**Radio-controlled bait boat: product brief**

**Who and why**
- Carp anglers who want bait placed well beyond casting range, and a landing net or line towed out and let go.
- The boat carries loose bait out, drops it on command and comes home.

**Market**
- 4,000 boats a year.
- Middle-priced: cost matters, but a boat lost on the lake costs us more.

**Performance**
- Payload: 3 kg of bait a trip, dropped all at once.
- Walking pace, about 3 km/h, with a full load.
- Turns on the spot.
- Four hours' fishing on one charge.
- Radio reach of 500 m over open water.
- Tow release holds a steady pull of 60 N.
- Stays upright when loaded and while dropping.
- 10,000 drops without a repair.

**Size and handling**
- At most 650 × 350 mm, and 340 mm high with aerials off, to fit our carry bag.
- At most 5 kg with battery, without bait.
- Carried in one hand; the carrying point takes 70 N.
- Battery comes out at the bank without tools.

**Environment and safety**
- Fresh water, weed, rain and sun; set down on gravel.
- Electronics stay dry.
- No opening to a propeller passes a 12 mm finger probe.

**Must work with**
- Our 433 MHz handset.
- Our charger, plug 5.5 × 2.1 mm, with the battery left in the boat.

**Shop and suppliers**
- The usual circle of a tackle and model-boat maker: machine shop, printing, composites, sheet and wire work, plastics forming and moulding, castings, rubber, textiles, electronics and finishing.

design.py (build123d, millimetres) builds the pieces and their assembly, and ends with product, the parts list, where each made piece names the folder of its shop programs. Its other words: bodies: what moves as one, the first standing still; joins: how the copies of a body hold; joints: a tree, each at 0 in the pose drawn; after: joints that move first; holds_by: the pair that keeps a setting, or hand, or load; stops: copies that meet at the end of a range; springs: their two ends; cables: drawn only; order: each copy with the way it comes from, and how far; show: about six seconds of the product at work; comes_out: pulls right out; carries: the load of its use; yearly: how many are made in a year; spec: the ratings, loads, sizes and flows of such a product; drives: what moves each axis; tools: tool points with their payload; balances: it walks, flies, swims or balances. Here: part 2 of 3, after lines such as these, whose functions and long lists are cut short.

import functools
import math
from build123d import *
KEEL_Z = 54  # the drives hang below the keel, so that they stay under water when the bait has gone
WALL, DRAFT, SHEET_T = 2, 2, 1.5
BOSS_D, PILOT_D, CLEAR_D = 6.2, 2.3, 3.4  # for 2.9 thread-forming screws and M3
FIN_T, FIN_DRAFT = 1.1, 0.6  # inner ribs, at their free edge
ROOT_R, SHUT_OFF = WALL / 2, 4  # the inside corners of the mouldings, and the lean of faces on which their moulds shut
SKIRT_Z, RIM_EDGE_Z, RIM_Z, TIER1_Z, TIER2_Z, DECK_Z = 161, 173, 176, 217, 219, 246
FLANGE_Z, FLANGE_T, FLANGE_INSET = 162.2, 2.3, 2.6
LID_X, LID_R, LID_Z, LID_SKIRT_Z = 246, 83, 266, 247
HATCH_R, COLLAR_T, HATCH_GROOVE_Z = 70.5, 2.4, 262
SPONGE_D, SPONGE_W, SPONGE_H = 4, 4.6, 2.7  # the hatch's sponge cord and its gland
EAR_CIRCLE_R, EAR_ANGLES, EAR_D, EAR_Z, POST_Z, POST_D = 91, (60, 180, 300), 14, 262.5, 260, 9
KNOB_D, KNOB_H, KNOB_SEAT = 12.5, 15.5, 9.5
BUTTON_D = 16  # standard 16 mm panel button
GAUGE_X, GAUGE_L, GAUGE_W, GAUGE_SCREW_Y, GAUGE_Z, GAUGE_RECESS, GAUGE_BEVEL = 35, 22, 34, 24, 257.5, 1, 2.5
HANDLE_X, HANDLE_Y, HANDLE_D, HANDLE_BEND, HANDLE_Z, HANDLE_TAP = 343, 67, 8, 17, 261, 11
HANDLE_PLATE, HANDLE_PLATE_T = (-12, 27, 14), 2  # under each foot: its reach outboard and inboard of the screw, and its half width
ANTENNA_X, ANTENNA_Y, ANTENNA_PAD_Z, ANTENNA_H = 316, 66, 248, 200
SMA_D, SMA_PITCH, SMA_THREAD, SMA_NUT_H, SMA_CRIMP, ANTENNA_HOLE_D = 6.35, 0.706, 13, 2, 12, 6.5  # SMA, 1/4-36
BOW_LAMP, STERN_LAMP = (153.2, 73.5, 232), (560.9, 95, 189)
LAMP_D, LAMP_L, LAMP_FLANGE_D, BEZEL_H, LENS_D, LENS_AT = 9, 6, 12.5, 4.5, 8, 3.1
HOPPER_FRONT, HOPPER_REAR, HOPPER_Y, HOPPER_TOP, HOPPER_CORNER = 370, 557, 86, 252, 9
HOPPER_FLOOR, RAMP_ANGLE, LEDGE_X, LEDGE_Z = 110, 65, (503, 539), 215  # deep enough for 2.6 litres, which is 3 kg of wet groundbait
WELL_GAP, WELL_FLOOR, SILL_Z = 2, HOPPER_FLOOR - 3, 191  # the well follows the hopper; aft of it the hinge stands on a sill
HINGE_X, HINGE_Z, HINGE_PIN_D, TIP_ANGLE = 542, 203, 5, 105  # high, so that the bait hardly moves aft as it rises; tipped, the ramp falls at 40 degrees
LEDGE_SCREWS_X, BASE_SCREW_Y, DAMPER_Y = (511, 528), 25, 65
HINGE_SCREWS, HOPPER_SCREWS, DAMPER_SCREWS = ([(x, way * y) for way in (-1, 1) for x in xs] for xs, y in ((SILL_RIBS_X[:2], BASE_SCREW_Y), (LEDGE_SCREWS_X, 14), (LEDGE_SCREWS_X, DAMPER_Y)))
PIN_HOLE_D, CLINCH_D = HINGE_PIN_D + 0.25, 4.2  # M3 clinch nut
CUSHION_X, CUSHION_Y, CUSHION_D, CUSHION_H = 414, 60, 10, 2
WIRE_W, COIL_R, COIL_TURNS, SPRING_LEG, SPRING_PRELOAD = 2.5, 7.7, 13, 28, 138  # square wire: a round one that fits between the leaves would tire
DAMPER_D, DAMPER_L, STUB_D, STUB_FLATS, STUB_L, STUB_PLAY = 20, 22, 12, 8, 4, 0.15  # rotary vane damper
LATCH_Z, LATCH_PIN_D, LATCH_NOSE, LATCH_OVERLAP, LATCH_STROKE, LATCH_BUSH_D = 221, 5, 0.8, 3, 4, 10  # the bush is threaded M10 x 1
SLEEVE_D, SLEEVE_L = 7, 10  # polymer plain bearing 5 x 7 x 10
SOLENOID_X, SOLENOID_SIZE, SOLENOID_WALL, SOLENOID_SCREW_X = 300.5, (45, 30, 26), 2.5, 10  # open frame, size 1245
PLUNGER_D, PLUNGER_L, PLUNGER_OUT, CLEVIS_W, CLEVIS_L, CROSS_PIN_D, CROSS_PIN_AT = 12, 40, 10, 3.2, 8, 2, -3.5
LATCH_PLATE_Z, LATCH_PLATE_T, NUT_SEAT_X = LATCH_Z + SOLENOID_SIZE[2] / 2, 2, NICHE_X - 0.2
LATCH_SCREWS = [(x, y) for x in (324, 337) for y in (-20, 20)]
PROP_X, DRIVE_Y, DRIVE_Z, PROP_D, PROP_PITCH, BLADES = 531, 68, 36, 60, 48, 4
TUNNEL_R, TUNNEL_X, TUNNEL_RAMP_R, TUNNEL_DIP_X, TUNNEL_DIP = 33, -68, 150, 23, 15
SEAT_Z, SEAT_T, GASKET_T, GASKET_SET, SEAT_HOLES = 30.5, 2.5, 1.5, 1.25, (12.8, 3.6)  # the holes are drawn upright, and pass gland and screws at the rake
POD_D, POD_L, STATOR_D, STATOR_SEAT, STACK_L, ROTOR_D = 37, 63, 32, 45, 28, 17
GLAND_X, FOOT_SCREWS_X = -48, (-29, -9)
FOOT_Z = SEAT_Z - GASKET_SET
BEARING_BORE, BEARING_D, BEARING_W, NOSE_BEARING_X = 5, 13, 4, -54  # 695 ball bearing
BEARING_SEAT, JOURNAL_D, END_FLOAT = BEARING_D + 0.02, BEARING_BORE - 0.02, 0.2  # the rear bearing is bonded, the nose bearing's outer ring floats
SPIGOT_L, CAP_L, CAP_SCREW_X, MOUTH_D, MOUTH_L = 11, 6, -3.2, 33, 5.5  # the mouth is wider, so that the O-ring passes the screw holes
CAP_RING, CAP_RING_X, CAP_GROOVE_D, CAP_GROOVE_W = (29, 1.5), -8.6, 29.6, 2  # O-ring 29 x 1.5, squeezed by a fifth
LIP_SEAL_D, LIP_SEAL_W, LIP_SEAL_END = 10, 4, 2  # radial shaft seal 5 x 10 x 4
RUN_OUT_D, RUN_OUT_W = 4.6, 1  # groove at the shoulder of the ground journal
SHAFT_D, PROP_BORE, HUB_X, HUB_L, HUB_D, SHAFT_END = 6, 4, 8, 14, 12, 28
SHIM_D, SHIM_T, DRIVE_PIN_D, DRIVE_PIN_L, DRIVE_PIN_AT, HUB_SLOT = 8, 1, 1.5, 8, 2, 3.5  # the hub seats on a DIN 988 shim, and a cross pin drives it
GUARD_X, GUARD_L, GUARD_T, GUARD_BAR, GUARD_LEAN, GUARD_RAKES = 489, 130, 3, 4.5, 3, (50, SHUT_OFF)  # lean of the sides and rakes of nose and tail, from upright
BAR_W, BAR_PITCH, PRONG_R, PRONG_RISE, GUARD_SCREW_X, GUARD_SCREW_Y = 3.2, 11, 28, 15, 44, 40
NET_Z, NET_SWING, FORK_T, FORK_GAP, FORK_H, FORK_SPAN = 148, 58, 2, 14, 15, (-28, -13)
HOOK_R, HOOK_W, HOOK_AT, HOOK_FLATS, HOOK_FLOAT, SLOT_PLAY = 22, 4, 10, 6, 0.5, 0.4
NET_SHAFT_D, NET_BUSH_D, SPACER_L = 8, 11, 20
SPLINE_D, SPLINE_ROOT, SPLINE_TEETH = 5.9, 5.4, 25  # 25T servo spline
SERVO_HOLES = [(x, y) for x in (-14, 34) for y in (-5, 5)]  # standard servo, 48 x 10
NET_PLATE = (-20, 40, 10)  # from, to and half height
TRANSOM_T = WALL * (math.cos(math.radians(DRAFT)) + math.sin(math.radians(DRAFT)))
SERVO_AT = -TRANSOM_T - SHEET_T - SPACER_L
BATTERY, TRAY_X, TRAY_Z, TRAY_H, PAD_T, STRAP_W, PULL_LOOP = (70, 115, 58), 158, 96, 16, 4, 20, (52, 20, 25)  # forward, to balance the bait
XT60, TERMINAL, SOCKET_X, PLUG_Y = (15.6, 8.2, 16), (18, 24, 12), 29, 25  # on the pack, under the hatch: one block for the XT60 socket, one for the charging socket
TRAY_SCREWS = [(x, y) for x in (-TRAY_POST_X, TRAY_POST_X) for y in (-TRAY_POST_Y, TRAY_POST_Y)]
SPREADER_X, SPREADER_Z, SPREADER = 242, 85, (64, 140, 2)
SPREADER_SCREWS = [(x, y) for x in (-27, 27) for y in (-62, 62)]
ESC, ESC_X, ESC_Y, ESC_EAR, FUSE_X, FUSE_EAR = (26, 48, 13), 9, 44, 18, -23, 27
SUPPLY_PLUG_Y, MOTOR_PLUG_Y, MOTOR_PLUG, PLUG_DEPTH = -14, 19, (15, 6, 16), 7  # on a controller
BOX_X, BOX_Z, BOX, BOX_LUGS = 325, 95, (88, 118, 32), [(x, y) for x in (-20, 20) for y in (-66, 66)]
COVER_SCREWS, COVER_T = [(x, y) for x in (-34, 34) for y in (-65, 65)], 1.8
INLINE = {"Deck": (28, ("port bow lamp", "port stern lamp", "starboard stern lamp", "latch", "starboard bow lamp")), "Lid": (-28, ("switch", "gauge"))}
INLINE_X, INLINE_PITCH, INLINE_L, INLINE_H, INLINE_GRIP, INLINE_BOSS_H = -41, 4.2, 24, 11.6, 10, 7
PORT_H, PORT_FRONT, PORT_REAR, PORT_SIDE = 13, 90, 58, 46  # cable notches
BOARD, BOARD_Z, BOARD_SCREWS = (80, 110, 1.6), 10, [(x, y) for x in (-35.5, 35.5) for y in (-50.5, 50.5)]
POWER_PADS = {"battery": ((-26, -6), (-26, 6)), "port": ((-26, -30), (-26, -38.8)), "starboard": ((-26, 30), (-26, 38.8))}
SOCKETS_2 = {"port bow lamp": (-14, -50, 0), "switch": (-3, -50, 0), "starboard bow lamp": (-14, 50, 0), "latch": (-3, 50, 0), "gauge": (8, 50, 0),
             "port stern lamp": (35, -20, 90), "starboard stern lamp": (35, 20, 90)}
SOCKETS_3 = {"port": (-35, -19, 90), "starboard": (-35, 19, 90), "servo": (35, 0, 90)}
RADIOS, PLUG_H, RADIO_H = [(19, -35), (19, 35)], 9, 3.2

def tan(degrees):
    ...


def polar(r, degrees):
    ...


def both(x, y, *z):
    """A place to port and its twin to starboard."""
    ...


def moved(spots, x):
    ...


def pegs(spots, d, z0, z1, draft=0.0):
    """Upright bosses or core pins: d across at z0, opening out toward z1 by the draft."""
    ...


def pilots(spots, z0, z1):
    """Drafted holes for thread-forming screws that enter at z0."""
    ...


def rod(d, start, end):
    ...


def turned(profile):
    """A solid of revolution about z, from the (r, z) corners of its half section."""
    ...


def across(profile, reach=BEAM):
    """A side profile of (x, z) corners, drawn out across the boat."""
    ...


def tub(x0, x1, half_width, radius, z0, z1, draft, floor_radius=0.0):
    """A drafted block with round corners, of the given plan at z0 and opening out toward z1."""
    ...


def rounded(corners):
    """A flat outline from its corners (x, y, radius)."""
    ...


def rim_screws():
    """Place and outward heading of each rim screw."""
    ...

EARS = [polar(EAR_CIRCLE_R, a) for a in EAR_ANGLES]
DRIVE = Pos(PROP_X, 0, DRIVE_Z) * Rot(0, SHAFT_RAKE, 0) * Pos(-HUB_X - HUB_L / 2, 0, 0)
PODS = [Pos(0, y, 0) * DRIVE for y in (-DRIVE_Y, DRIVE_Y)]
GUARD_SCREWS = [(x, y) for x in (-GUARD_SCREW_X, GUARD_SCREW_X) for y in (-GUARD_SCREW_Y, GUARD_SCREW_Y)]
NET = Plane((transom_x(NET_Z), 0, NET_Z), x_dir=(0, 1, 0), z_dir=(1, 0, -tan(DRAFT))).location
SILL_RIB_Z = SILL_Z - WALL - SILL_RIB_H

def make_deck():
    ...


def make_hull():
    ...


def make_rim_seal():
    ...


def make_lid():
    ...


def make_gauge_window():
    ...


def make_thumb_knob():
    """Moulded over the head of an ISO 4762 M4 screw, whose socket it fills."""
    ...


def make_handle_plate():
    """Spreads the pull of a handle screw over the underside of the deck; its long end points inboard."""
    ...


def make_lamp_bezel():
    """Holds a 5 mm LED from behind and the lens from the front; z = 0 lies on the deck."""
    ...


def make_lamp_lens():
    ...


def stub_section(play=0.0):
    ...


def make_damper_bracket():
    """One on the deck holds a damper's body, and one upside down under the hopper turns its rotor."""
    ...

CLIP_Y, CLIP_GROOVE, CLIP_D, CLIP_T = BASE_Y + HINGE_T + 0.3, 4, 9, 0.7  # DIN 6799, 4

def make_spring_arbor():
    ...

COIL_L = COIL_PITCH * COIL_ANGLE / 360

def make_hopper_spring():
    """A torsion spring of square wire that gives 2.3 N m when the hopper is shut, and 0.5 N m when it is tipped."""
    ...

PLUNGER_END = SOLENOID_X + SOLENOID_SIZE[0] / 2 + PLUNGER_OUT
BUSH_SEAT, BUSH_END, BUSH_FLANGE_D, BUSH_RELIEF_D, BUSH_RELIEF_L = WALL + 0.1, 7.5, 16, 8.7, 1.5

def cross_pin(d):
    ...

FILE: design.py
def make_latch_bush():
    """z = 0 lies on the inside of the niche's wall; the sleeve is pressed in from the niche, and the boot sits on the spigot behind the flange."""
    r, seat, bore, relief, floor = LATCH_BUSH_D / 2, SLEEVE_D / 2, LATCH_PIN_D / 2 + 0.25, BUSH_RELIEF_D / 2, BUSH_END - SLEEVE_L
    return turned([(bore + 0.3, -5.5), (r - 0.3, -5.5), (r, -5.2), (r, -1.5), (BUSH_FLANGE_D / 2, -1.5), (BUSH_FLANGE_D / 2, 0), (relief, 0), (relief, BUSH_RELIEF_L), (r, BUSH_RELIEF_L),
                   (r, BUSH_END - 0.6), (r - 0.6, BUSH_END), (seat + 0.3, BUSH_END), (seat, BUSH_END - 0.3), (seat, floor), (bore, floor), (bore, -5.2)])


def make_latch_boot():
    """Stretched over the bush, with a lip that wipes the pin."""
    r, lip = LATCH_BUSH_D / 2 - 0.3, LATCH_PIN_D / 2 - 0.2
    return turned([(r, 0), (r + 1.3, 0), (r + 1.3, 4.8), (lip + 1.1, 7), (lip + 1.1, 8.5), (lip, 8.5), (lip, 6.6), (r, 4.3)])


def pierced(corners, holes):
    """A flat piece from its corners (x, y, radius) and its holes (x, y, diameter)."""
    with BuildSketch() as flat:
        add(rounded(corners))
        for x, y, d in holes:
            with Locations((x, y)):
                Circle(d / 2, mode=Mode.SUBTRACT)
    return flat.sketch


def oblong(x0, x1, half, radius):
    return [(x0, -half, radius), (x1, -half, radius), (x1, half, radius), (x0, half, radius)]


def latch_plate_flat():
    screws = moved(LATCH_SCREWS, -SOLENOID_X)
    (x0, _), (x1, y) = screws[0], screws[-1]
    side = [(-SOLENOID_SCREW_X - 6, -10, 2.5), (x0 - 12, -10, 2.5), (x0 - 5, -y - 5, 2.5), (x1 + 5, -y - 5, 2.5)]
    return pierced(side + [(u, -v, r) for u, v, r in reversed(side)], [(*spot, CLEAR_D) for spot in (*screws, (-SOLENOID_SCREW_X, 0), (SOLENOID_SCREW_X, 0))])


def plate(flat, thickness):
    with BuildPart() as part:
        extrude(flat, amount=thickness, dir=(0, 0, 1))
    return part.part


def make_latch_plate():
    return plate(latch_plate_flat(), LATCH_PLATE_T)


# ---------------------------------------------------------------- drive pods: x = 0 is the housing's rear face

GLAND_BOSS_D, GLAND_THREAD, GLAND_TAP, FOOT_BOSS_D, STRUT_T = 19, 15, 12.5, 6.8, 4
POD_CHAMBER = ((-STATOR_SEAT, 15), (-STATOR_SEAT - 4.5, 14), (NOSE_BEARING_X, 9))  # (x, r): the cast room for the stator's leads


def along_x(profile):
    """A solid of revolution about x, from the (x, r) corners of its half section."""
    with BuildPart() as part:
        with BuildSketch():
            Polygon(*profile, align=None)
        revolve(axis=Axis.X)
    return part.part


def pod_body(stock=0.0):
    """The housing's outside, with stock on its rear face and its foot."""
    with BuildPart() as body:
        with BuildSketch():
            with BuildLine():
                Polyline((-POD_L, 0), (stock, 0), (stock, POD_D / 2), (-STATOR_SEAT, POD_D / 2))
                Bezier((-STATOR_SEAT, POD_D / 2), (10 - POD_L, POD_D / 2), (-POD_L, 6), (-POD_L, 0))
            make_face()
        revolve(axis=Axis.X)
        top = FOOT_Z + stock
        add(pegs([(GLAND_X, 0)], GLAND_BOSS_D, top, 2, 1.5) + pegs([(x, 0) for x in FOOT_SCREWS_X], FOOT_BOSS_D, top, 12, 1.5))
        add(tub(GLAND_X, -2, STRUT_T / 2, STRUT_T / 2 - 0.2, top, 12, 1.5))
    return body.part


def cap_screw_ways(d, r0, r1, x=CAP_SCREW_X):
    return [rod(d, (x, way * r0, 0), (x, way * r1, 0)) for way in (-1, 1)]


def make_pod_housing():
    r, mouth, seat, floor = STATOR_D / 2, MOUTH_D / 2, BEARING_SEAT / 2, NOSE_BEARING_X - BEARING_W - END_FLOAT
    with BuildPart() as housing:
        add(pod_body())
        add(along_x([(0, 0), (0, mouth + 0.3), (-0.3, mouth), (-MOUTH_L, mouth), (r - mouth - MOUTH_L, r), (-STATOR_SEAT, r), *POD_CHAMBER,
                     (NOSE_BEARING_X, seat), (floor, seat), (floor, 5.2), (floor - 1.5, 5), (floor - 1.5, 0)]), mode=Mode.SUBTRACT)
        # M12 x 1.5 for the cable gland, M3 for the foot screws
        add(pegs([(GLAND_X, 0)], 12, FOOT_Z, FOOT_Z - GLAND_TAP) + pegs([(GLAND_X, 0)], 10.5, FOOT_Z, 6) + pegs([(x, 0) for x in FOOT_SCREWS_X], 3, FOOT_Z, FOOT_Z - 7.5), mode=Mode.SUBTRACT)
        add(cap_screw_ways(2.7, r - 1, r + 4), mode=Mode.SUBTRACT)
    return housing.part


def make_pod_cap():
    """Its axis is z, and z = 0 lies on the housing. The O-ring lies inboard of the screws, and the lip seal outboard of the bearing."""
    r, step, seat, floor, seal = STATOR_D / 2 - 0.02, MOUTH_D / 2 - 0.05, BEARING_SEAT / 2, BEARING_W - SPIGOT_L, LIP_SEAL_D / 2
    near, far, shoulder = CAP_RING_X - CAP_GROOVE_W / 2, CAP_RING_X + CAP_GROOVE_W / 2, 0.3 - MOUTH_L
    with BuildPart() as cap:
        add(turned([(seat + 0.3, -SPIGOT_L), (r - 0.5, -SPIGOT_L), (r, 0.5 - SPIGOT_L), (r, near), (CAP_GROOVE_D / 2, near), (CAP_GROOVE_D / 2, far), (r, far), (r, shoulder - 0.5), (step, shoulder),
                    (step, 0), (POD_D / 2, 0), (POD_D / 2, 1), (HUB_D / 2 + 1, CAP_L), (3, CAP_L), (3, LIP_SEAL_END), (seal, LIP_SEAL_END), (seal, floor + 0.5), (seal + 0.3, floor),
                    (seat, floor), (seat, 0.3 - SPIGOT_L)]))
        add([rod(2.5, (0, way * (step - 5), CAP_SCREW_X), (0, way * (step + 1), CAP_SCREW_X)) for way in (-1, 1)], mode=Mode.SUBTRACT)
    return cap.part


def drive_pin(d):
    return rod(d, (-DRIVE_PIN_L / 2, 0, HUB_X + DRIVE_PIN_AT), (DRIVE_PIN_L / 2, 0, HUB_X + DRIVE_PIN_AT))


def make_propeller_shaft():
    """Its axis is z. The rotor is bonded on the middle, between the two bearing shoulders. The rear journal, on which the lip seal runs, is plunge-ground."""
    r, seat, front, rear, shim, nut = SHAFT_D / 2, JOURNAL_D / 2, NOSE_BEARING_X, -SPIGOT_L, HUB_X - SHIM_T, HUB_X + HUB_L - 0.5
    with BuildPart() as shaft:
        add(turned([(0, front - 4.5), (seat - 0.4, front - 4.5), (seat, front - 4.1), (seat, front), (r, front), (r, rear),
                    (RUN_OUT_D / 2, rear), (RUN_OUT_D / 2, rear + RUN_OUT_W), (seat, rear + RUN_OUT_W), (seat, shim - 0.2), (seat - 0.2, shim), (PROP_BORE / 2 - 0.01, shim),
                    (PROP_BORE / 2 - 0.01, nut - 1.6), (1.6, nut - 1.2), (1.15, nut - 1.2), (1.15, nut), (1.5, nut), (1.5, SHAFT_END - 0.4), (1.1, SHAFT_END), (0, SHAFT_END)]))
        add(drive_pin(DRIVE_PIN_D), mode=Mode.SUBTRACT)
    return shaft.part


BLADE = ((4, 3.2, 3.4), (9, 7.3, 2.8), (14, 10.2, 2.3), (19, 11.2, 1.9), (24, 10.3, 1.6), (28, 7.4, 1.3), (30.2, 3.6, 1.1))  # radius, half width, thickness
BLADE_EDGE = 0.9


def blade_slope(x):
    """The pitch is even, but eased at the root."""
    return PROP_PITCH / (2 * math.pi * max(x, 6))


def propeller(hand):
    """Four blades on a hub with a 4 bore and a slot for the drive pin; hand 1 is right-handed. z = 0 is the middle of the hub."""
    with BuildPart() as blade:
        for x, half, thick in BLADE:
            rise = hand * half * blade_slope(x)
            with BuildSketch(Plane.YZ.offset(x)):
                with BuildLine():
                    faces = [Bezier((-half, way * BLADE_EDGE / 2 - rise), (0, way * (thick - BLADE_EDGE / 2)), (half, way * BLADE_EDGE / 2 + rise)) for way in (-1, 1)]
                    for end in (0, 1):
                        Line(faces[0] @ end, faces[1] @ end)
                make_face()
        loft()
        Cylinder(PROP_D / 2, 2 * HUB_L, mode=Mode.INTERSECT)
    with BuildPart() as prop:
        add(turned([(0, -HUB_L / 2), (HUB_D / 2 - 0.08, -HUB_L / 2), (HUB_D / 2, 0), (HUB_D / 2 - 0.08, HUB_L / 2), (0, HUB_L / 2)]))
        with PolarLocations(0, BLADES):
            add(blade.part)
        with BuildSketch():
            Circle(PROP_BORE / 2)
        extrude(amount=HUB_L / 2, both=True, taper=-0.55, mode=Mode.SUBTRACT)
        add(tub(-DRIVE_PIN_L / 2 - 0.4, DRIVE_PIN_L / 2 + 0.4, DRIVE_PIN_D / 2 + 0.05, 0.3, HUB_SLOT - HUB_L / 2, -HUB_L / 2, 1), mode=Mode.SUBTRACT)
    return prop.part


def make_starboard_propeller():
    return propeller(1)


def make_port_propeller():
    return propeller(-1)


def trough(r, top, length):
    """A half round with drafted sides up to top, along x."""
    with BuildPart() as part:
        with BuildSketch(Plane.YZ):
            with BuildLine():
                bottom = CenterArc((0, 0), r, 180 + GUARD_LEAN, 180 - 2 * GUARD_LEAN)
                spread = (top - (bottom @ 0).Y) * tan(GUARD_LEAN)
                Polyline(bottom @ 1, ((bottom @ 1).X + spread, top), ((bottom @ 0).X - spread, top), bottom @ 0)
            make_face()
        extrude(amount=length / 2, both=True)
    return part.part


FLANGE_OF_GUARD, GUARD_TOP = 2.5, KEEL_Z - DRIVE_Z


def basket(depth):
    """The guard as a solid about the propeller's axis, depth under its outer face: a trough with a raked nose and tail."""
    ends = [[(way * (GUARD_L / 2 - GUARD_BAR + (GUARD_T - depth) / math.cos(math.radians(rake)) - (GUARD_TOP - z) * tan(rake)), z) for z in (-DRIVE_Z - 1, GUARD_TOP)[::way]]
            for way, rake in zip((-1, 1), GUARD_RAKES)]
    return trough(TUNNEL_R + GUARD_T - depth, GUARD_TOP, GUARD_L) & across(ends[0] + ends[1])


def make_guard():
    """A cage of bars and hoops round pod and propeller, with prongs that bar the tunnel ahead of it. No gap passes a finger."""
    under, low, reach, gap, side = GUARD_TOP - FLANGE_OF_GUARD, -DRIVE_Z - 1, GUARD_SCREW_Y + 4.5, BAR_PITCH - BAR_W, 2 * BAR_PITCH + BAR_W / 2
    hoops = (-GUARD_L, -1.5 * BAR_PITCH, 1.5 * BAR_PITCH, 4.5 * BAR_PITCH, GUARD_L)
    with BuildPart() as guard:
        add(basket(0))
        add(tub(-GUARD_L, GUARD_L, side + 3, 1, under, low, -2), mode=Mode.INTERSECT)  # the bottom, on which the boat is set down, is thicker than the sides
        add(basket(0.6))
        split(bisect_by=Plane.XY.offset(under), keep=Keep.BOTTOM)
        with Locations(*both(0, BAR_PITCH / 2), *both(0, 1.5 * BAR_PITCH)):
            add([tub(x0 + BAR_W / 2, x1 - BAR_W / 2, gap / 2, 1, under, low, FIN_DRAFT) for x0, x1 in zip(hoops, hoops[1:])], mode=Mode.SUBTRACT)
        with GridLocations(BAR_PITCH, reach + side, GUARD_L // BAR_PITCH, 2):
            add(tub(-gap / 2, gap / 2, (reach - side) / 2, 1, under, low, FIN_DRAFT), mode=Mode.SUBTRACT)
        add(tub(-GUARD_L / 2, GUARD_L / 2, reach, 3, under, GUARD_TOP, 1))
        add([basket(GUARD_T)] + pegs(GUARD_SCREWS, CLEAR_D, under, GUARD_TOP), mode=Mode.SUBTRACT)
        for k in range(-2, 3):
            tip = PRONG_RISE + math.sqrt(PRONG_R ** 2 - (k * BAR_PITCH) ** 2)
            with Locations(((GUARD_BAR - GUARD_L) / 2, k * BAR_PITCH)):
                add(tub(-1.5, 1.5, 1.1, 0.5, tip, GUARD_TOP, 1))
    return guard.part


POD_GASKET = ([(GLAND_X - 10, -11.5, 9), (-4, -5, 4), (-4, 5, 4), (GLAND_X - 10, 11.5, 9)], [(GLAND_X, 0, 12), *[(x, 0, 3.1) for x in FOOT_SCREWS_X]])


def make_pod_gasket():
    return plate(pierced(*POD_GASKET), GASKET_T)


# ---------------------------------------------------------------- net release: z runs aft along its shaft

def net_plate(hole_d, screw_d=CLEAR_D):
    return oblong(*NET_PLATE, 3), [(0, 0, hole_d), *[(x, y, screw_d) for x, y in SERVO_HOLES]]


NET_FLANGE_D = NET_BUSH_D + 2.5
BACKING_HOLE, FORK_HOLE = NET_FLANGE_D + 0.5, NET_BUSH_D + 0.4
NET_GASKET = net_plate(NET_BUSH_D - 0.6, 3.2)  # tight on the bush
FORK_SLOT = (-HOOK_R - HOOK_W / 2 + 0.5, -HOOK_R + HOOK_W / 2 + 2.6, HOOK_AT - GASKET_SET - SLOT_PLAY, FORK_T + 2 * SLOT_PLAY)  # from, to, height above the fork's back, width


def make_backing_plate():
    return plate(pierced(*net_plate(BACKING_HOLE)), SHEET_T)


def make_net_gasket():
    return plate(pierced(*NET_GASKET), GASKET_T)


def make_tow_fork():
    """The tow line's loop lies between the two cheeks, which carry the hook's pin."""
    (y0, y1), (s0, s1, height, width), neck = FORK_SPAN, FORK_SLOT, FORK_GAP / 2 - FORK_T
    with BuildPart() as fork:
        with BuildSketch(Plane.XZ.offset(-y1)):
            with Locations((0, FORK_H)):
                RectangleRounded(FORK_GAP + 2 * FORK_T, 2 * FORK_H, 2 * FORK_T)
                RectangleRounded(FORK_GAP, 2 * (FORK_H - FORK_T), FORK_T, mode=Mode.SUBTRACT)
        extrude(amount=y1 - y0)
        with BuildSketch(Plane.YZ) as cheek:
            Polygon((y0, 0), (y1, 0), (y1, FORK_H), (y0, FORK_H), align=None)
            fillet(cheek.vertices().group_by(Axis.Y)[-1], 3)
            with Locations(((s0 + s1) / 2, height + width / 2)):
                RectangleRounded(s1 - s0, width, 0.3, mode=Mode.SUBTRACT)
        extrude(amount=FORK_GAP, both=True, mode=Mode.INTERSECT)
        with BuildSketch():
            add(pierced(*net_plate(FORK_HOLE)))
            with Locations((0, (y1 - NET_PLATE[2]) / 2)):
                Rectangle(2 * neck, -y1 - NET_PLATE[2])
        extrude(amount=FORK_T)
    return fork.part


def tow_hook_flat():
    """A hub, an arm and a pin that is curved about the hub."""
    arm, tip = 216, 300
    with BuildSketch() as flat:
        Circle(7)
        with Locations(polar(HOOK_R / 2, arm)):
            Rectangle(HOOK_R, 5, rotation=arm)
        with Locations(polar(HOOK_R, arm)):
            Circle(3.5)
        SlotArc(Edge.make_circle(HOOK_R, start_angle=arm, end_angle=tip), HOOK_W)
        with BuildSketch(mode=Mode.SUBTRACT):
            Circle(NET_SHAFT_D / 2 + 0.1)
            Rectangle(HOOK_FLATS + 0.1, 2 * NET_SHAFT_D, mode=Mode.INTERSECT)
    return flat.sketch


def make_tow_hook():
    return plate(tow_hook_flat(), FORK_T)


NET_COLLAR = -TRANSOM_T - SHEET_T - 0.2
SPLINE_END, SPLINE_L = SERVO_AT + 14, 4
SOCKET_END, SET_SCREW_AT, NET_RING_AT = SPLINE_END - SPLINE_L + 0.4, SPLINE_END - 1.3, 1
FLATS_FROM, NET_SHAFT_END, NET_BUSH_END = HOOK_AT - HOOK_FLOAT, HOOK_AT + FORK_T + HOOK_FLOAT, HOOK_AT - HOOK_FLOAT - 0.2


def spline_corners(play=0.0):
    return [polar((SPLINE_ROOT if k % 2 else SPLINE_D) / 2 + play, 90 + k * 180 / SPLINE_TEETH) for k in range(2 * SPLINE_TEETH)]


def make_net_bush():
    r, bore, back, end = NET_BUSH_D / 2, NET_SHAFT_D / 2, -TRANSOM_T - SHEET_T, NET_BUSH_END
    return turned([(bore + 0.5, back), (NET_FLANGE_D / 2, back), (NET_FLANGE_D / 2, -TRANSOM_T), (r, -TRANSOM_T), (r, end - 0.4), (r - 0.4, end), (bore, end), (bore, back + 0.9)])


def make_net_shaft():
    """Its socket is broached for the servo's 25T spline, and the groove takes a 5.5 x 1.5 O-ring. The hook floats on the flats, and so finds the fork's slots."""
    r, end, collar = NET_SHAFT_D / 2 - 0.025, NET_SHAFT_END, NET_BUSH_D / 2
    with BuildPart() as shaft:
        add(turned([(0, SOCKET_END + 5), (SPLINE_ROOT / 2, SOCKET_END + 5), (SPLINE_ROOT / 2, SOCKET_END), (collar - 0.3, SOCKET_END), (collar, SOCKET_END + 0.3), (collar, NET_COLLAR), (r, NET_COLLAR),
                    (r, NET_RING_AT - 1), (2.8, NET_RING_AT - 1), (2.8, NET_RING_AT + 1), (r, NET_RING_AT + 1), (r, end - 0.3), (r - 0.3, end), (1.5, end), (1.5, end - 6), (0, end - 6)]))
        with BuildSketch(Plane.XY.offset(SOCKET_END)):
            Polygon(*spline_corners(0.02), align=None)
        extrude(amount=SPLINE_L, mode=Mode.SUBTRACT)
        with Locations(*[(way * (HOOK_FLATS / 2 + 1), 0, FLATS_FROM) for way in (-1, 1)]):
            Box(2, NET_SHAFT_D, end - FLATS_FROM, align=(Align.CENTER, Align.CENTER, Align.MIN), mode=Mode.SUBTRACT)
        add(rod(3, (0, 0, SET_SCREW_AT), (0, collar + 1, SET_SCREW_AT)), mode=Mode.SUBTRACT)
    return shaft.part


# ---------------------------------------------------------------- equipment in the hull

def strap_slots():
    """The strap lies in a pocket at each end of the tray, and stays threaded through its floor."""
    return [Pos(0, y) * tub(-STRAP_W / 2 - 1, STRAP_W / 2 + 1, 1.8, 0.5, 0, TRAY_H + 1, DRAFT) for _, y in both(0, BATTERY[1] / 2 + 1)]


def make_battery_tray():
    x, y = BATTERY[0] / 2 + 0.5, BATTERY[1] / 2 + 0.5
    with BuildPart() as tray:
        add(tub(-x - WALL, x + WALL, y + WALL, 2 + WALL, 0, TRAY_H, DRAFT, 2))
        add(tub(-STRAP_W / 2 - 1 - WALL, STRAP_W / 2 + 1 + WALL, y + 2.3 + WALL, WALL, 0, TRAY_H, DRAFT))
        add(tub(-x, x, y, 2, WALL, TRAY_H + 1, DRAFT, 0.6), mode=Mode.SUBTRACT)
        add(strap_slots() + pegs(TRAY_SCREWS, CLEAR_D, 0, WALL), mode=Mode.SUBTRACT)
    return tray.part


BATTERY_PAD = oblong(2 - BATTERY[0] / 2, BATTERY[0] / 2 - 2, BATTERY[1] / 2 - 1, 4), [(x, y, 8) for x, y in TRAY_SCREWS]
SPREADER_NUTS = [(ESC_X + x, y) for y in (-ESC_Y, ESC_Y) for x in (-ESC_EAR, ESC_EAR)] + both(FUSE_X, FUSE_EAR)
HEAT_SPREADER = oblong(-SPREADER[0] / 2, SPREADER[0] / 2, SPREADER[1] / 2, 5), [(x, y, CLEAR_D) for x, y in SPREADER_SCREWS] + [(x, y, CLINCH_D) for x, y in SPREADER_NUTS]


def make_battery_pad():
    return plate(pierced(*BATTERY_PAD), PAD_T)


def make_heat_spreader():
    return plate(pierced(*HEAT_SPREADER), SPREADER[2])


def box_notches():
    x, y, h = BOX[0] / 2, BOX[1] / 2, BOX[2]
    return [tub(wall - 6, wall + 5, width / 2, 2.5, h - PORT_H, h + 1, 3, 2).rotate(Axis.Z, turn)
            for turn, wall, width in ((180, x, PORT_FRONT), (0, x, PORT_REAR), (90, y, PORT_SIDE), (270, y, PORT_SIDE))]


def box_ears(spots, z0, z1):
    return [Pos(u, v - math.copysign(3.5, v)) * tub(-4.5, 4.5, 8, 4, z0, z1, SHUT_OFF) for u, v in spots]


def over_lugs():
    """The room above the box's four feet, where its wall leans inward."""
    rooms = [Pos(u, math.copysign(BOX[1] / 2 + 9.2, v)) * tub(-8, 8, 8, 0.5, FLANGE_T, BOX[2] + 1, 0.6) for u, v in BOX_LUGS]
    return [room & ear for room, ear in zip(rooms, box_ears(BOX_LUGS, 0, BOX[2]))]


def make_board_box():
    x, y, h = BOX[0] / 2, BOX[1] / 2, BOX[2]
    with BuildPart() as box:
        add([tub(-x, x, y, 4, 0, h, 1.5)] + box_ears(BOX_LUGS, 0, h) + box_ears(COVER_SCREWS, h - WALL, h))
        add(over_lugs(), mode=Mode.SUBTRACT)
        add(pegs(COVER_SCREWS, BOSS_D, h - 8, h - 1, 1))
        add(tub(WALL - x, x - WALL, y - WALL, 2, WALL, h + 1, 1.5, 1), mode=Mode.SUBTRACT)
        add(pegs(BOARD_SCREWS, BOSS_D - 0.2, BOARD_Z, 1, 1))
        add(box_notches(), mode=Mode.SUBTRACT)
        add(pilots(BOARD_SCREWS, BOARD_Z, 1.5) + pilots(COVER_SCREWS, h, h - 8) + pegs(BOX_LUGS, CLEAR_D, 0, FLANGE_T), mode=Mode.SUBTRACT)
    return box.part


def inline_ear(name):
    """How far each screw of an in-line socket lies from its middle."""
    return len(INLINE[name][1]) * INLINE_PITCH / 2 + 6.5


INLINE_SCREWS = [(INLINE_X + INLINE_L / 2, y + way * inline_ear(name)) for name, (y, _) in INLINE.items() for way in (-1, 1)]


def make_box_cover():
    """A drip roof over the board, with a lip that drops into the box, and bosses for the in-line sockets."""
    x, y = (size / 2 + BOX[2] * tan(1.5) for size in BOX[:2])
    with BuildPart() as cover:
        with BuildSketch():
            RectangleRounded(2 * x + 3, 2 * y + 3, 6)
            with Locations(*[(u, v - math.copysign(3, v)) for u, v in COVER_SCREWS]):
                RectangleRounded(9, 15, 4)
            with Locations(*COVER_SCREWS):
                Circle(CLEAR_D / 2, mode=Mode.SUBTRACT)
        extrude(amount=COVER_T)
        lip = WALL + 0.4
        add(tub(lip - x, x - lip, y - lip, 2.5, 0, -1.5, -5) - tub(lip + 1.3 - x, x - lip - 1.3, y - lip - 1.3, 1.2, 0, -1.5, 5))
        add(pegs(INLINE_SCREWS, BOSS_D, COVER_T + INLINE_BOSS_H, COVER_T, 1))
        add(pilots(INLINE_SCREWS, COVER_T + INLINE_BOSS_H, 1), mode=Mode.SUBTRACT)
    return cover.part


MAIN_BOARD = oblong(-BOARD[0] / 2, BOARD[0] / 2, BOARD[1] / 2, 3), [(x, y, 3.2) for x, y in BOARD_SCREWS]
WIRE_HOLES = [(x, y, 3.75 if name == "battery" else 3) for name, pads in POWER_PADS.items() for x, y in pads]


def make_main_board():
    return plate(pierced(MAIN_BOARD[0], MAIN_BOARD[1] + WIRE_HOLES), BOARD[2])


# ---------------------------------------------------------------- bought parts

def ring(bore, d, z0, z1):
    return turned([(bore / 2, z0), (d / 2, z0), (d / 2, z1), (bore / 2, z1)])


def hexagon(flats, bore, z0, z1):
    with BuildPart() as part:
        with BuildSketch(Plane.XY.offset(z0)):
            RegularPolygon(flats / 2, 6, major_radius=False)
            Circle(bore / 2, mode=Mode.SUBTRACT)
        extrude(amount=z1 - z0)
    return part.part


def block(size, z0, at=(0, 0), radius=1.0):
    with BuildPart() as part:
        with BuildSketch(Plane.XY.offset(z0)):
            with Locations(at):
                RectangleRounded(size[0], size[1], radius)
        extrude(amount=size[2])
    return part.part


def pan_screw(d, length, head_d, head_h, point=0.0):
    """A pan head with its cross recess; point: the length of a tapping screw's tip."""
    tip = [(0.1 * d, -length), (d / 2, point - length)] if point else [(0.38 * d, -length), (d / 2, 0.12 * d - length)]
    with BuildPart() as screw:
        add(turned([(0, -length), *tip, (d / 2, 0), (head_d / 2, 0), (head_d / 2, 0.5 * head_h), (0.42 * head_d, 0.8 * head_h), (0.3 * head_d, head_h), (0, head_h)]))
        with BuildSketch(Plane.XY.offset(head_h)):
            for turn in (0, 90):
                Rectangle(0.5 * head_d, 0.12 * head_d, rotation=turn)
        extrude(amount=-0.55 * head_h, mode=Mode.SUBTRACT)
    return screw.part

def make_tapping_screw(length, d=2.9):
    return pan_screw(d, length, 1.9 * d, 0.83 * d, 0.8 * d)


def make_machine_screw(d, length):
    return pan_screw(d, length, *{2.5: (5, 2.1), 3: (5.6, 2.4), 5: (9.5, 3.7)}[d])


def make_knob_screw():
    with BuildPart() as screw:
        add(turned([(0, -20), (1.55, -20), (2, -19.5), (2, 0), (3.5, 0), (3.5, 3.6), (3.15, 4), (0, 4)]))
        with BuildSketch(Plane.XY.offset(4)):
            RegularPolygon(1.5, 6, major_radius=False)
        extrude(amount=-2.2, mode=Mode.SUBTRACT)
    return screw.part


def make_lock_nut():
    with BuildPart() as nut:
        add([hexagon(5.5, 3, 0, 2.4), turned([(1.5, 2.4), (2.6, 2.4), (2.2, 4), (1.5, 4)])])
    return nut.part


def make_clinch_nut():
    return turned([(1.5, -0.9), (CLINCH_D / 2, -0.9), (CLINCH_D / 2, 0), (3.15, 0), (3.15, 1.5), (1.5, 1.5)])


def make_e_clip():
    with BuildPart() as clip:
        add(ring(CLIP_GROOVE, CLIP_D, 0, CLIP_T))
        add(block((CLIP_D / 2, 3.3, CLIP_T), 0, (CLIP_D / 3, 0), 0.1), mode=Mode.SUBTRACT)
    return clip.part


def make_o_ring(bore, cord):
    with BuildPart() as seal:
        Torus((bore + cord) / 2, cord / 2)
    return seal.part


def make_lip_seal():
    """z = 0 is its open side, which faces the water."""
    r, lip = LIP_SEAL_D / 2 + 0.04, JOURNAL_D / 2 - 0.15
    return turned([(r, 0), (r, -LIP_SEAL_W), (lip + 0.6, -LIP_SEAL_W), (lip, -1.2), (lip + 0.5, -0.5), (lip + 1.1, -0.5), (lip + 1.3, 1 - LIP_SEAL_W), (r - 0.9, 1 - LIP_SEAL_W), (r - 0.9, 0)])


def make_gland():
    with BuildPart() as gland:
        add([turned([(3.25, -GLAND_THREAD), (6, -GLAND_THREAD), (6, 5.5), (8.35, 5.5), (8.35, 16), (7.95, 17.1), (6, 22), (3.25, 22)]), hexagon(15, 6.5, 0, 3.5)])
    return gland.part


def make_led():
    with BuildPart() as led:
        add([turned([(0, 0), (2.9, 0), (2.9, 1), (2.5, 1), (2.5, 6.1), (0, 6.1)])] + pegs([(-1.25, 0), (1.25, 0)], 0.5, -4, 0))
        with Locations((0, 0, 6.1)):
            Sphere(2.5)
    return led.part


def make_stator():
    """The laminated stack with its potted end turns."""
    r, rear = STATOR_D / 2 - 0.02, STACK_L - STATOR_SEAT
    return turned([(9, -STATOR_SEAT - 4), (13.5, -STATOR_SEAT - 4), (14.3, -STATOR_SEAT), (r, -STATOR_SEAT), (r, rear), (14.3, rear), (13.5, rear + 4), (9, rear + 4)])


def make_antenna():
    return turned([(0, 8), (SMA_D / 2, 8), (SMA_D / 2, 0), (5.5, 0), (6.3, 1), (6.3, 19), (6, 19.5), (6, 20.5), (6.3, 21),
                   (6.3, 105), (5.2, 130), (4, 160), (3.4, ANTENNA_H - 2), (2.2, ANTENNA_H), (0, ANTENNA_H)])


def make_antenna_socket():
    """SMA bulkhead socket, crimped on its coaxial lead; z = 0 lies under the deck."""
    with BuildPart() as socket:
        add([turned([(0, -SMA_CRIMP), (1.6, -SMA_CRIMP), (1.6, -2), (SMA_D / 2, -2), (SMA_D / 2, SMA_THREAD), (0, SMA_THREAD)]), hexagon(9.5, SMA_D, -2, 0)])
    return socket.part


def make_switch_body():
    with BuildPart() as body:
        add([turned([(0, -22), (BUTTON_D / 2, -22), (BUTTON_D / 2, 0), (9, 0), (9, 0.8), (7.6, 1.8), (6.3, 1.8), (6.3, -3.5), (0, -3.5)])]
            + [block((2.8, 0.6, 6), -28, at, 0.1) for at in both(0, 3.5)])
    return body.part


def make_gauge():
    with BuildPart() as gauge:
        add([block((GAUGE_L + 2, 2 * GAUGE_SCREW_Y + 6, 1.6), -1.6), block((GAUGE_L - 2, GAUGE_W - 2, 4.6), 0)])
        add(pegs(both(0, GAUGE_SCREW_Y), 2.4, -1.6, 0), mode=Mode.SUBTRACT)
    return gauge.part


def make_damper_body():
    with BuildPart() as body:
        add(turned([(STUB_D / 2 + 0.03, -DAMPER_L / 2), (DAMPER_D / 2, -DAMPER_L / 2), (DAMPER_D / 2, DAMPER_L / 2), (0, DAMPER_L / 2), (0, 5.05), (STUB_D / 2 + 0.03, 5.05)]))
        extrude(Pos(0, 0, DAMPER_L / 2) * stub_section(), amount=STUB_L)
    return body.part


def make_damper_rotor():
    with BuildPart() as rotor:
        add(pegs([(0, 0)], STUB_D, -DAMPER_L / 2, 5))
        extrude(Pos(0, 0, -DAMPER_L / 2) * stub_section(), amount=-STUB_L)
    return rotor.part


def make_solenoid_frame():
    length, width, height = SOLENOID_SIZE
    with BuildPart() as frame:
        Box(length, width, height)
        Box(length - 2 * SOLENOID_WALL, width, height - 2 * SOLENOID_WALL, mode=Mode.SUBTRACT)
        Box(length - 2 * SOLENOID_WALL, width - 4, height - 2 * SOLENOID_WALL - 1)  # the coil
        add([rod(PLUNGER_D + 0.1, (length / 2 + PLUNGER_OUT - PLUNGER_L - LATCH_STROKE, 0, 0), (length, 0, 0))]
            + pegs([(-SOLENOID_SCREW_X, 0), (SOLENOID_SCREW_X, 0)], 3, height / 2, height / 2 - SOLENOID_WALL), mode=Mode.SUBTRACT)
    return frame.part


def make_solenoid_plunger():
    with BuildPart() as plunger:
        add(pegs([(0, 0)], PLUNGER_D, -PLUNGER_L, 0))
        add([block((CLEVIS_W, 2 * PLUNGER_D, CLEVIS_L), -CLEVIS_L), cross_pin(CROSS_PIN_D)], mode=Mode.SUBTRACT)
    return plunger.part


def make_servo_output():
    with BuildPart() as output:
        with BuildSketch():
            Polygon(*spline_corners(), align=None)
        extrude(amount=-SPLINE_L)
        add(pegs([(0, 0)], SPLINE_D, -12, -SPLINE_L))
    return output.part


def make_servo_case():
    """z = 0 is the face of its ears that lies on the spacers."""
    with BuildPart() as case:
        add([block((40, 20, 37), -29, (10, 0), 1.5), block((54, 19, 2.5), -2.5, (10, 0), 1.5)] + pegs([(0, 0)], 13, 8, 10))
        add(pegs(SERVO_HOLES, 4, -2.5, 0) + pegs([(0, 0)], SPLINE_D + 0.06, 2, 10), mode=Mode.SUBTRACT)
    return case.part


IN_TERMINAL = Pos(SOCKET_X, PLUG_Y, BATTERY[2] + TERMINAL[2] / 2) * Rot(0, 90, 0)


def make_battery():
    """The pack with its pull loop, under which the strap passes, and its two terminal blocks."""
    top, x = BATTERY[2], SOCKET_X - TERMINAL[0] / 2
    with BuildPart() as pack:
        add(block(BATTERY, 0, radius=6))
        fillet(pack.edges().filter_by(Axis.Z, reverse=True), 3)
        add([block(TERMINAL, top, at, 2) for at in both(x, PLUG_Y)])
        with BuildSketch(Plane.XZ):
            with Locations((0, top)):
                RectangleRounded(PULL_LOOP[0], 2 * PULL_LOOP[2], 12)
                RectangleRounded(PULL_LOOP[0] - 2, 2 * PULL_LOOP[2] - 2, 11, mode=Mode.SUBTRACT)
        extrude(amount=PULL_LOOP[1] / 2, both=True)
        add(IN_TERMINAL * block((XT60[1], XT60[0], XT60[2]), -XT60[2]), mode=Mode.SUBTRACT)
        add(pegs([(x, -PLUG_Y)], 5.7, top + TERMINAL[2], top + 2), mode=Mode.SUBTRACT)  # for a 5.5 x 2.1 charging plug
        add(pegs([(x, -PLUG_Y)], 2, top + 2, top + TERMINAL[2] - 2))
    return pack.part


def xt60_mouth():
    return block((XT60[1] - 1.6, XT60[0] - 1.6, PLUG_DEPTH), -PLUG_DEPTH)


def make_battery_socket():
    """XT60; z = 0 is its mouth."""
    with BuildPart() as socket:
        add(block((XT60[1], XT60[0], XT60[2]), -XT60[2]))
        add(xt60_mouth(), mode=Mode.SUBTRACT)
    return socket.part


def make_power_plug():
    with BuildPart() as plug:
        add([block((XT60[1] - 1.56, XT60[0] - 1.56, PLUG_DEPTH), -PLUG_DEPTH), block((XT60[1] - 0.4, XT60[0], XT60[2] - PLUG_DEPTH), 0)])
    return plug.part


def make_strap():
    height = WALL + PAD_T + BATTERY[2]
    with BuildPart() as strap:
        with BuildSketch(Plane.YZ):
            with Locations((0, height / 2)):
                RectangleRounded(BATTERY[1] + 3, height + 3, 1.8)
                RectangleRounded(BATTERY[1], height, 0.3, mode=Mode.SUBTRACT)
        extrude(amount=STRAP_W / 2, both=True)
    return strap.part


def make_controller():
    with BuildPart() as esc:
        add([block((ESC[0], ESC[1], ESC[2]), 0, radius=2), block((2 * ESC_EAR + 8, 10, 2), 0, radius=3)])
        with GridLocations(4, 1, 5, 1):
            add(block((2, 18, 3), ESC[2] - 3, (0, 5), 0.5), mode=Mode.SUBTRACT)
        add([Pos(0, SUPPLY_PLUG_Y, ESC[2]) * xt60_mouth(), block((MOTOR_PLUG[0] - 0.04, MOTOR_PLUG[1] - 0.04, PLUG_DEPTH), ESC[2] - PLUG_DEPTH, (0, MOTOR_PLUG_Y))], mode=Mode.SUBTRACT)
        add(pegs([(-ESC_EAR, 0), (ESC_EAR, 0)], CLEAR_D, 0, 2), mode=Mode.SUBTRACT)
    return esc.part


def inline_insert(name, grip=0.0):
    """The part of an in-line plug that enters its socket; x = 0 is the socket's mouth."""
    size = INLINE_GRIP, len(INLINE[name][1]) * INLINE_PITCH + grip, 2 * INLINE_PITCH + grip
    return block(size, (INLINE_H - size[2]) / 2, (INLINE_GRIP / 2, 0), 0.3)


def make_inline_socket(name):
    ear = inline_ear(name)
    with BuildPart() as socket:
        add([block((INLINE_L, 2 * ear - 9, INLINE_H), 0, (INLINE_L / 2, 0)), block((8, 2 * ear + 8, 2), INLINE_BOSS_H, (INLINE_L / 2, 0), 3)])
        add([inline_insert(name)] + pegs(both(INLINE_L / 2, ear), CLEAR_D, 0, INLINE_H), mode=Mode.SUBTRACT)
    return socket.part


def make_inline_plug(name):
    with BuildPart() as plug:
        add([inline_insert(name, 0.04), block((INLINE_GRIP, 2 * inline_ear(name) - 10.5, INLINE_H - 2), 1, (-INLINE_GRIP / 2, 0))])
        add([block((3, 4, 2), INLINE_H - 1, (-3, 0), 0.3), block((INLINE_GRIP + 5, 4, 1.2), INLINE_H + 0.5, (-1.5, 0), 0.3)])  # its latch
    return plug.part


FUSE_STUD_Y, FUSE_H = 15, 19


def make_fuse_holder():
    with BuildPart() as holder:
        add([block((15, 44, FUSE_H - 6), 0, radius=2), block((10, 2 * FUSE_EAR + 8, 2), 0, radius=3), block((12, 16, FUSE_H - 2), 0)] + pegs(both(0, FUSE_STUD_Y), 8, 0, FUSE_H))
        add(pegs(both(0, FUSE_EAR), CLEAR_D, 0, 2), mode=Mode.SUBTRACT)
    return holder.part


def make_socket(ways):
    """A JST XH header with its keyed plug."""
    with BuildPart() as socket:
        add([block((2.5 * ways + 2.4, 5.75, 7), 0, radius=0.3), block((2.5 * ways + 0.7, 4.1, PLUG_H), 0, radius=0.3)])
    return socket.part


def make_radio():
    with BuildPart() as radio:
        add([block((17, 16, 0.8), 0, radius=0.3), block((11, 13, RADIO_H), 0, (-2, 0), 0.5)] + pegs([(6, 0)], 2.4, 0, RADIO_H))
    return radio.part


# ---------------------------------------------------------------- places

FLIP, AFT, FORWARD, TO_PORT, TO_STARBOARD = Rot(180, 0, 0), Rot(0, 90, 0), Rot(0, -90, 0), Rot(90, 0, 0), Rot(-90, 0, 0)
GUARDS = [Pos(GUARD_X, y, DRIVE_Z) for y in (-DRIVE_Y, DRIVE_Y)]
LAMPS = [Pos(p) * FORWARD for p in both(*BOW_LAMP)] + [Pos(p) * AFT for p in both(*STERN_LAMP)]
HINGE = Pos(HINGE_X, 0, HINGE_Z)
SPRINGS = [HINGE * Pos(0, COIL_L / 2 + way * (COIL_L + WIRE_W + 0.4) / 2, 0) * TO_PORT for way in (-1, 1)]
LID, TRAY, SPREADER_AT, BOX_AT = Pos(LID_X, 0, 0), Pos(TRAY_X, 0, TRAY_Z), Pos(SPREADER_X, 0, SPREADER_Z), Pos(BOX_X, 0, BOX_Z)
PACK, SPREADER_TOP, BOARD_TOP = TRAY * Pos(0, 0, WALL + PAD_T), SPREADER_Z + SPREADER[2], BOX_Z + BOARD_Z + BOARD[2]
ON_BOARD, PLUG_AT = Pos(BOX_X, 0, BOARD_TOP), PACK * IN_TERMINAL
DAMPERS = [HINGE * Pos(0, y, 0) for y in (-DAMPER_Y, DAMPER_Y)]
CONTROLLERS = [SPREADER_AT * Pos(x, y, SPREADER[2]) * Rot(0, 0, 180 * (y < 0)) for x, y in both(ESC_X, ESC_Y)]
LATCH, COVER_TOP = Pos(PLUNGER_END, 0, LATCH_Z) * AFT, BOX_Z + BOX[2] + COVER_T
INLINE_AT = {name: Pos(BOX_X + INLINE_X, y, COVER_TOP) for name, (y, _) in INLINE.items()}
OVERTRAVEL = round(math.degrees((HOPPER_FLOOR - WELL_FLOOR - CUSHION_H) / (HINGE_X - CUSHION_X + 4)), 2)  # pressed down so far, the strike lets the pin pass


def lead(d, finish, *corners):
    """A cable along straight runs, with bends of 3.3 diameters. What hangs just under the lid is lifted with it."""
    p = [Vector(c) for c in corners]
    ways = [(b - a).normalized() for a, b in zip(p, p[1:])]
    stations = [(p[0], ways[0])]
    for corner, u, v in zip(p[1:], ways, ways[1:]):
        reach = max(3.3 * d * tan(u.get_angle(v) / 2), d)
        stations += [(corner - u * reach, u), (corner + v * reach, v)]
    stations.append((p[-1], ways[-1]))
    kept = [s for k, s in enumerate(stations) if k in (0, len(stations) - 1) or min((s[0] - stations[j][0]).length for j in (k - 1, -1)) > 1.5]
    return {"d": d, "finish": finish, "through": [["lid" if at.Z > DECK_Z - 40 and math.hypot(at.X - LID_X, at.Y) < 45 else "frame", [round(v, 2) for v in at], [round(v, 3) for v in way]] for at, way in kept]}


def pair(first, last, *corners):
    """The red and the black wire of a two-wire lead; first and last are half the pitch of its two ends."""
    a, b = Vector(first), Vector(last)
    shifts = [a, a, *[(a.normalized() + b.normalized()).normalized() + Vector(0, 0, 0.7)] * (len(corners) - 4), b, b]
    return [lead(1.3, colour + " rubber", *[Vector(c) + s * way for c, s in zip(corners, shifts)]) for way, colour in ((1, "red"), (-1, "black"))]


def into(x, y, z, top=BOARD_TOP + PLUG_H):
    """The last two corners of a lead that comes down on the board."""
    return (BOX_X + x, y, z), (BOX_X + x, y, top)


def loom():
    high, low = BOX_Z + BOX[2] - 3, BOX_Z + BOX[2] - 6  # heights at which leads pass the notches of the box
    fuse_x, esc_x, esc_top = SPREADER_X + FUSE_X, SPREADER_X + ESC_X, SPREADER_TOP + ESC[2]
    (plug_x, _, plug_z), plug_h = PLUG_AT.position, XT60[2] - PLUG_DEPTH
    stud, under_well = SPREADER_TOP + FUSE_H, WELL_FLOOR - WALL - 8
    plus, minus = POWER_PADS["battery"]
    mouth, pin_z, rows = BOX_X + INLINE_X, COVER_TOP + INLINE_H / 2, (0, 0, INLINE_PITCH / 2)
    pin_y = {name: y + INLINE_PITCH * (k - (len(names) - 1) / 2) for y, names in INLINE.values() for k, name in enumerate(names)}

    def pigtail(name, run, rise):
        """From the back of an in-line socket over the box's cover, and through a notch to the board."""
        x, y, turn = SOCKETS_2[name]
        outside, half = ((BOX_X + 52, y), (0, 1.25, 0)) if turn else ((BOX_X + x, math.copysign(78, y)), (1.25, 0, 0))
        return pair(rows, half, (mouth + INLINE_L, pin_y[name], pin_z), (mouth + INLINE_L + run, pin_y[name], pin_z), (*outside, pin_z + rise), (*outside, low), *into(x, y, low))

    def to_plug(name, run):
        """The last three corners of a lead that comes down in front of its in-line plug."""
        x, y = mouth - INLINE_GRIP, pin_y[name]
        return (x - run, y, pin_z + 25), (x - run, y, pin_z), (x, y, pin_z)

    def from_lid(name, reach):
        """A slack loop, long enough to lay the lid aside."""
        return (LID_X - 41, -reach / 3, LID_Z - 37), (LID_X - 22, -reach, LID_Z - 35), (LID_X + 14, -reach, SKIRT_Z + 25), *to_plug(name, reach / 6)

    cables = [
        lead(4.2, "red rubber", (plug_x + plug_h, PLUG_Y - 3.6, plug_z), (fuse_x, PLUG_Y - 3.6, plug_z), (fuse_x, FUSE_STUD_Y, stud + 20), (fuse_x, FUSE_STUD_Y, stud)),
        lead(4.2, "red rubber", (fuse_x, -FUSE_STUD_Y, stud), (fuse_x, -FUSE_STUD_Y, low), *into(*plus, low, BOARD_TOP)),
        lead(4.2, "black rubber", (plug_x + plug_h, PLUG_Y + 3.6, plug_z), (fuse_x + 5, PLUG_Y + 3.6, plug_z), (SPREADER_X + 6, minus[1], low), *into(*minus, low, BOARD_TOP)),
        *[lead(1.3, colour + " rubber", *[(NET * Pos(1.4 * k, 0, SERVO_AT - z)).position for z in (29, 43)], (LEDGE_X[0] - 35, 2.5 * k, under_well), (BOX_X + 70, 2.5 * k, under_well),
               (BOX_X + 55, 2.5 * k, high), *into(SOCKETS_3["servo"][0], 2.5 * k, high))
          for k, colour in ((-1, "brown"), (0, "red"), (1, "orange"))],
        *[wire for name, run, rise in (("port bow lamp", 18, 24), ("port stern lamp", 20, 0), ("starboard stern lamp", 28, 0), ("latch", 16, 0), ("starboard bow lamp", 9, 0), ("switch", 12, 0), ("gauge", 30, 30))
          for wire in pigtail(name, run, rise)],
        *pair((1.25, 0, 0), rows, (SOLENOID_X, SOLENOID_SIZE[1] / 2 - 2, LATCH_Z), (SOLENOID_X, pin_y["latch"] + 8, LATCH_Z), *to_plug("latch", 10)),
        *pair((0, 3.5, 0), rows, (LID_X, 0, LID_Z - 28), (LID_X, 0, LID_Z - 47), *from_lid("switch", 82)),
        *pair((0, -1.25, 0), rows, (LID_X + GAUGE_X - 9, 12, GAUGE_Z - 1.6), (LID_X + GAUGE_X - 9, 12, LID_Z - 32), *from_lid("gauge", 70)),
    ]
    for way, side, (radio_x, _) in zip((-1, 1), ("port", "starboard"), RADIOS):
        (plus, minus), supply, motor, inner = POWER_PADS[side], ESC_Y + SUPPLY_PLUG_Y, way * (ESC_Y + MOTOR_PLUG_Y), way * (ESC_Y - ESC[1] / 2 + 2)
        plugged, crimp = esc_top + plug_h, DECK_Z - WALL - SMA_CRIMP
        gland = [(DRIVE * Pos(GLAND_X, way * y, z)).position for y, z in ((112, SEAT_Z + 45), (DRIVE_Y, SEAT_Z + 45), (DRIVE_Y, 13.7))]
        (bow_x, bow_y, bow_z), (stern_x, stern_y, stern_z), tail = BOW_LAMP, STERN_LAMP, LAMP_L + 5
        cables += [
            *[lead(3.5, colour, (esc_x, way * (supply + y), plugged), (esc_x, way * (supply + y), low), *into(*pad, low, BOARD_TOP)) for y, colour, pad in ((-3.6, "red rubber", plus), (3.6, "black rubber", minus))],
            lead(2, "white rubber", (esc_x + 9, inner, esc_top), (esc_x + 9, inner, high), *into(*SOCKETS_3[side][:2], high)),
            lead(6, "blue rubber", (esc_x, motor, plugged), (esc_x, motor, plugged + 21), (BOX_X - 26, way * 104, plugged + 21), *gland),
            lead(1.8, "grey rubber", (ANTENNA_X, way * ANTENNA_Y, crimp), (ANTENNA_X, way * ANTENNA_Y, crimp - 24), (BOX_X + radio_x - 4, way * 60, SKIRT_Z + 16), (BOX_X + radio_x, way * 88, SKIRT_Z),
                 (BOX_X + radio_x, way * 88, low), *into(radio_x, RADIOS[way > 0][1] + way * 6, low, BOARD_TOP + RADIO_H)),
            *pair((0, way * 1.25, 0), rows, (bow_x + tail, way * bow_y, bow_z), (bow_x + 24, way * bow_y, bow_z), (196, way * 84, stern_z + 12), (mouth - 10, way * 96, stern_z + 6),
                  *to_plug(side + " bow lamp", 15)),
            *pair((0, 1.25, 0), rows, (stern_x - tail, way * stern_y, stern_z), (stern_x - 26, way * stern_y, stern_z), (HINGE_X - 30, way * 100, stern_z), (HOPPER_FRONT - 25, way * 100, stern_z),
                  (mouth + 8, 20 + way * 15, stern_z), *to_plug(side + " stern lamp", 9)),
        ]
    return cables


if __name__ == "__main__":
    tapping, small_tapping = make_tapping_screw(9.5), make_tapping_screw(6.5, 2.2)
    m3x4, m3x6, m3x8, m3x10, m3x14, m3x20 = (make_machine_screw(3, length) for length in (4, 6, 8, 10, 14, 20))
    handle_plate, handle_screw, cap_screw, knob_screw = make_handle_plate(), make_machine_screw(5, 30), make_machine_screw(2.5, 6), make_knob_screw()
    washer_3, washer_5, lock_nut, clinch_nut, clip = ring(3.2, 7, 0, 0.5), ring(5.3, 10, 0, 1), make_lock_nut(), make_clinch_nut(), make_e_clip()
    inner_ring, outer_ring = ring(BEARING_BORE, 7.6, 0, BEARING_W), ring(7.66, BEARING_D, 0, BEARING_W)
    housing, cap, shaft, stator, rotor = make_pod_housing(), make_pod_cap(), make_propeller_shaft(), make_stator(), ring(SHAFT_D + 0.04, ROTOR_D, 0, STACK_L)
    guard, pod_gasket, gland, controller = make_guard(), make_pod_gasket(), make_gland(), make_controller()
    bezel, lens, led, knob, insert = make_lamp_bezel(), make_lamp_lens(), make_led(), make_thumb_knob(), ring(4, 5, -6, 0)
    antenna, antenna_socket, antenna_nut = make_antenna(), make_antenna_socket(), hexagon(8, SMA_D, 0, SMA_NUT_H)
    spring, arbor, cushion = make_hopper_spring(), make_spring_arbor(), turned([(0, 0), (CUSHION_D / 2, 0), (4.2, -CUSHION_H), (0, -CUSHION_H)])
    bracket, damper_body, damper_rotor = make_damper_bracket(), make_damper_body(), make_damper_rotor()
    lip_seal, cap_ring, shim, pin, wide_washer = make_lip_seal(), make_o_ring(*CAP_RING), ring(PROP_BORE + 0.03, SHIM_D, 0, SHIM_T), drive_pin(DRIVE_PIN_D + 0.04), ring(3.2, 9, 0, 0.8)
    power_plug, motor_plug = make_power_plug(), block(MOTOR_PLUG, -PLUG_DEPTH)
    spacer, socket_2, socket_3, radio = hexagon(5.5, 3, 0, SPACER_L), make_socket(2), make_socket(3), make_radio()
    bearings = [pod * AFT * Pos(0, 0, z) for pod in PODS for z in (NOSE_BEARING_X - BEARING_W, -SPIGOT_L)]
    foot_screws = [pod * Pos(x, 0, SEAT_Z + SEAT_T) for pod in PODS for x in FOOT_SCREWS_X]
    hinge_seats = [Pos(x, y, SILL_RIB_Z) * FLIP for x, y in HINGE_SCREWS + DAMPER_SCREWS]
    handle_seats = [Pos(x, y, DECK_Z - WALL - HANDLE_PLATE_T) * FLIP for x, y in both(HANDLE_X, HANDLE_Y)]
    assembly = Compound(children=[
        make_hull(),  # Hull-1
        make_deck(),  # Deck-1
        make_rim_seal(),  # Rim seal-1
        *[Pos(x, y, FLANGE_Z) * FLIP * tapping for x, y, _ in rim_screws()],  # Rim screw
        LID * make_lid(),  # Lid-1
        LID * Pos(0, 0, HATCH_GROOVE_Z - SPONGE_H / 2 - 0.3) * make_o_ring(2 * HATCH_R + COLLAR_T - SPONGE_D, SPONGE_D),  # Hatch seal-1
        *[LID * Pos(x, y, POST_Z) * insert for x, y in EARS],  # Hatch insert
        *[LID * Pos(x, y, EAR_Z) * knob for x, y in EARS],  # Thumb knob
        *[LID * Pos(x, y, EAR_Z + KNOB_SEAT) * knob_screw for x, y in EARS],  # Knob screw
        LID * Pos(0, 0, LID_Z) * make_switch_body(),  # Main switch-1
        LID * Pos(0, 0, LID_Z) * turned([(0, -2), (6.25, -2), (6.25, 1.8), (0, 2.1)]),  # Switch button-1
        LID * Pos(0, 0, LID_Z - WALL) * FLIP * hexagon(19, BUTTON_D, 0, 3),  # Switch nut-1
        LID * Pos(GAUGE_X, 0, LID_Z - WALL) * make_gauge_window(),  # Gauge window-1
        LID * Pos(GAUGE_X, 0, GAUGE_Z) * make_gauge(),  # Battery gauge-1
        *[LID * Pos(x, y, GAUGE_Z - 1.6) * FLIP * small_tapping for x, y in both(GAUGE_X, GAUGE_SCREW_Y)],  # Gauge screw
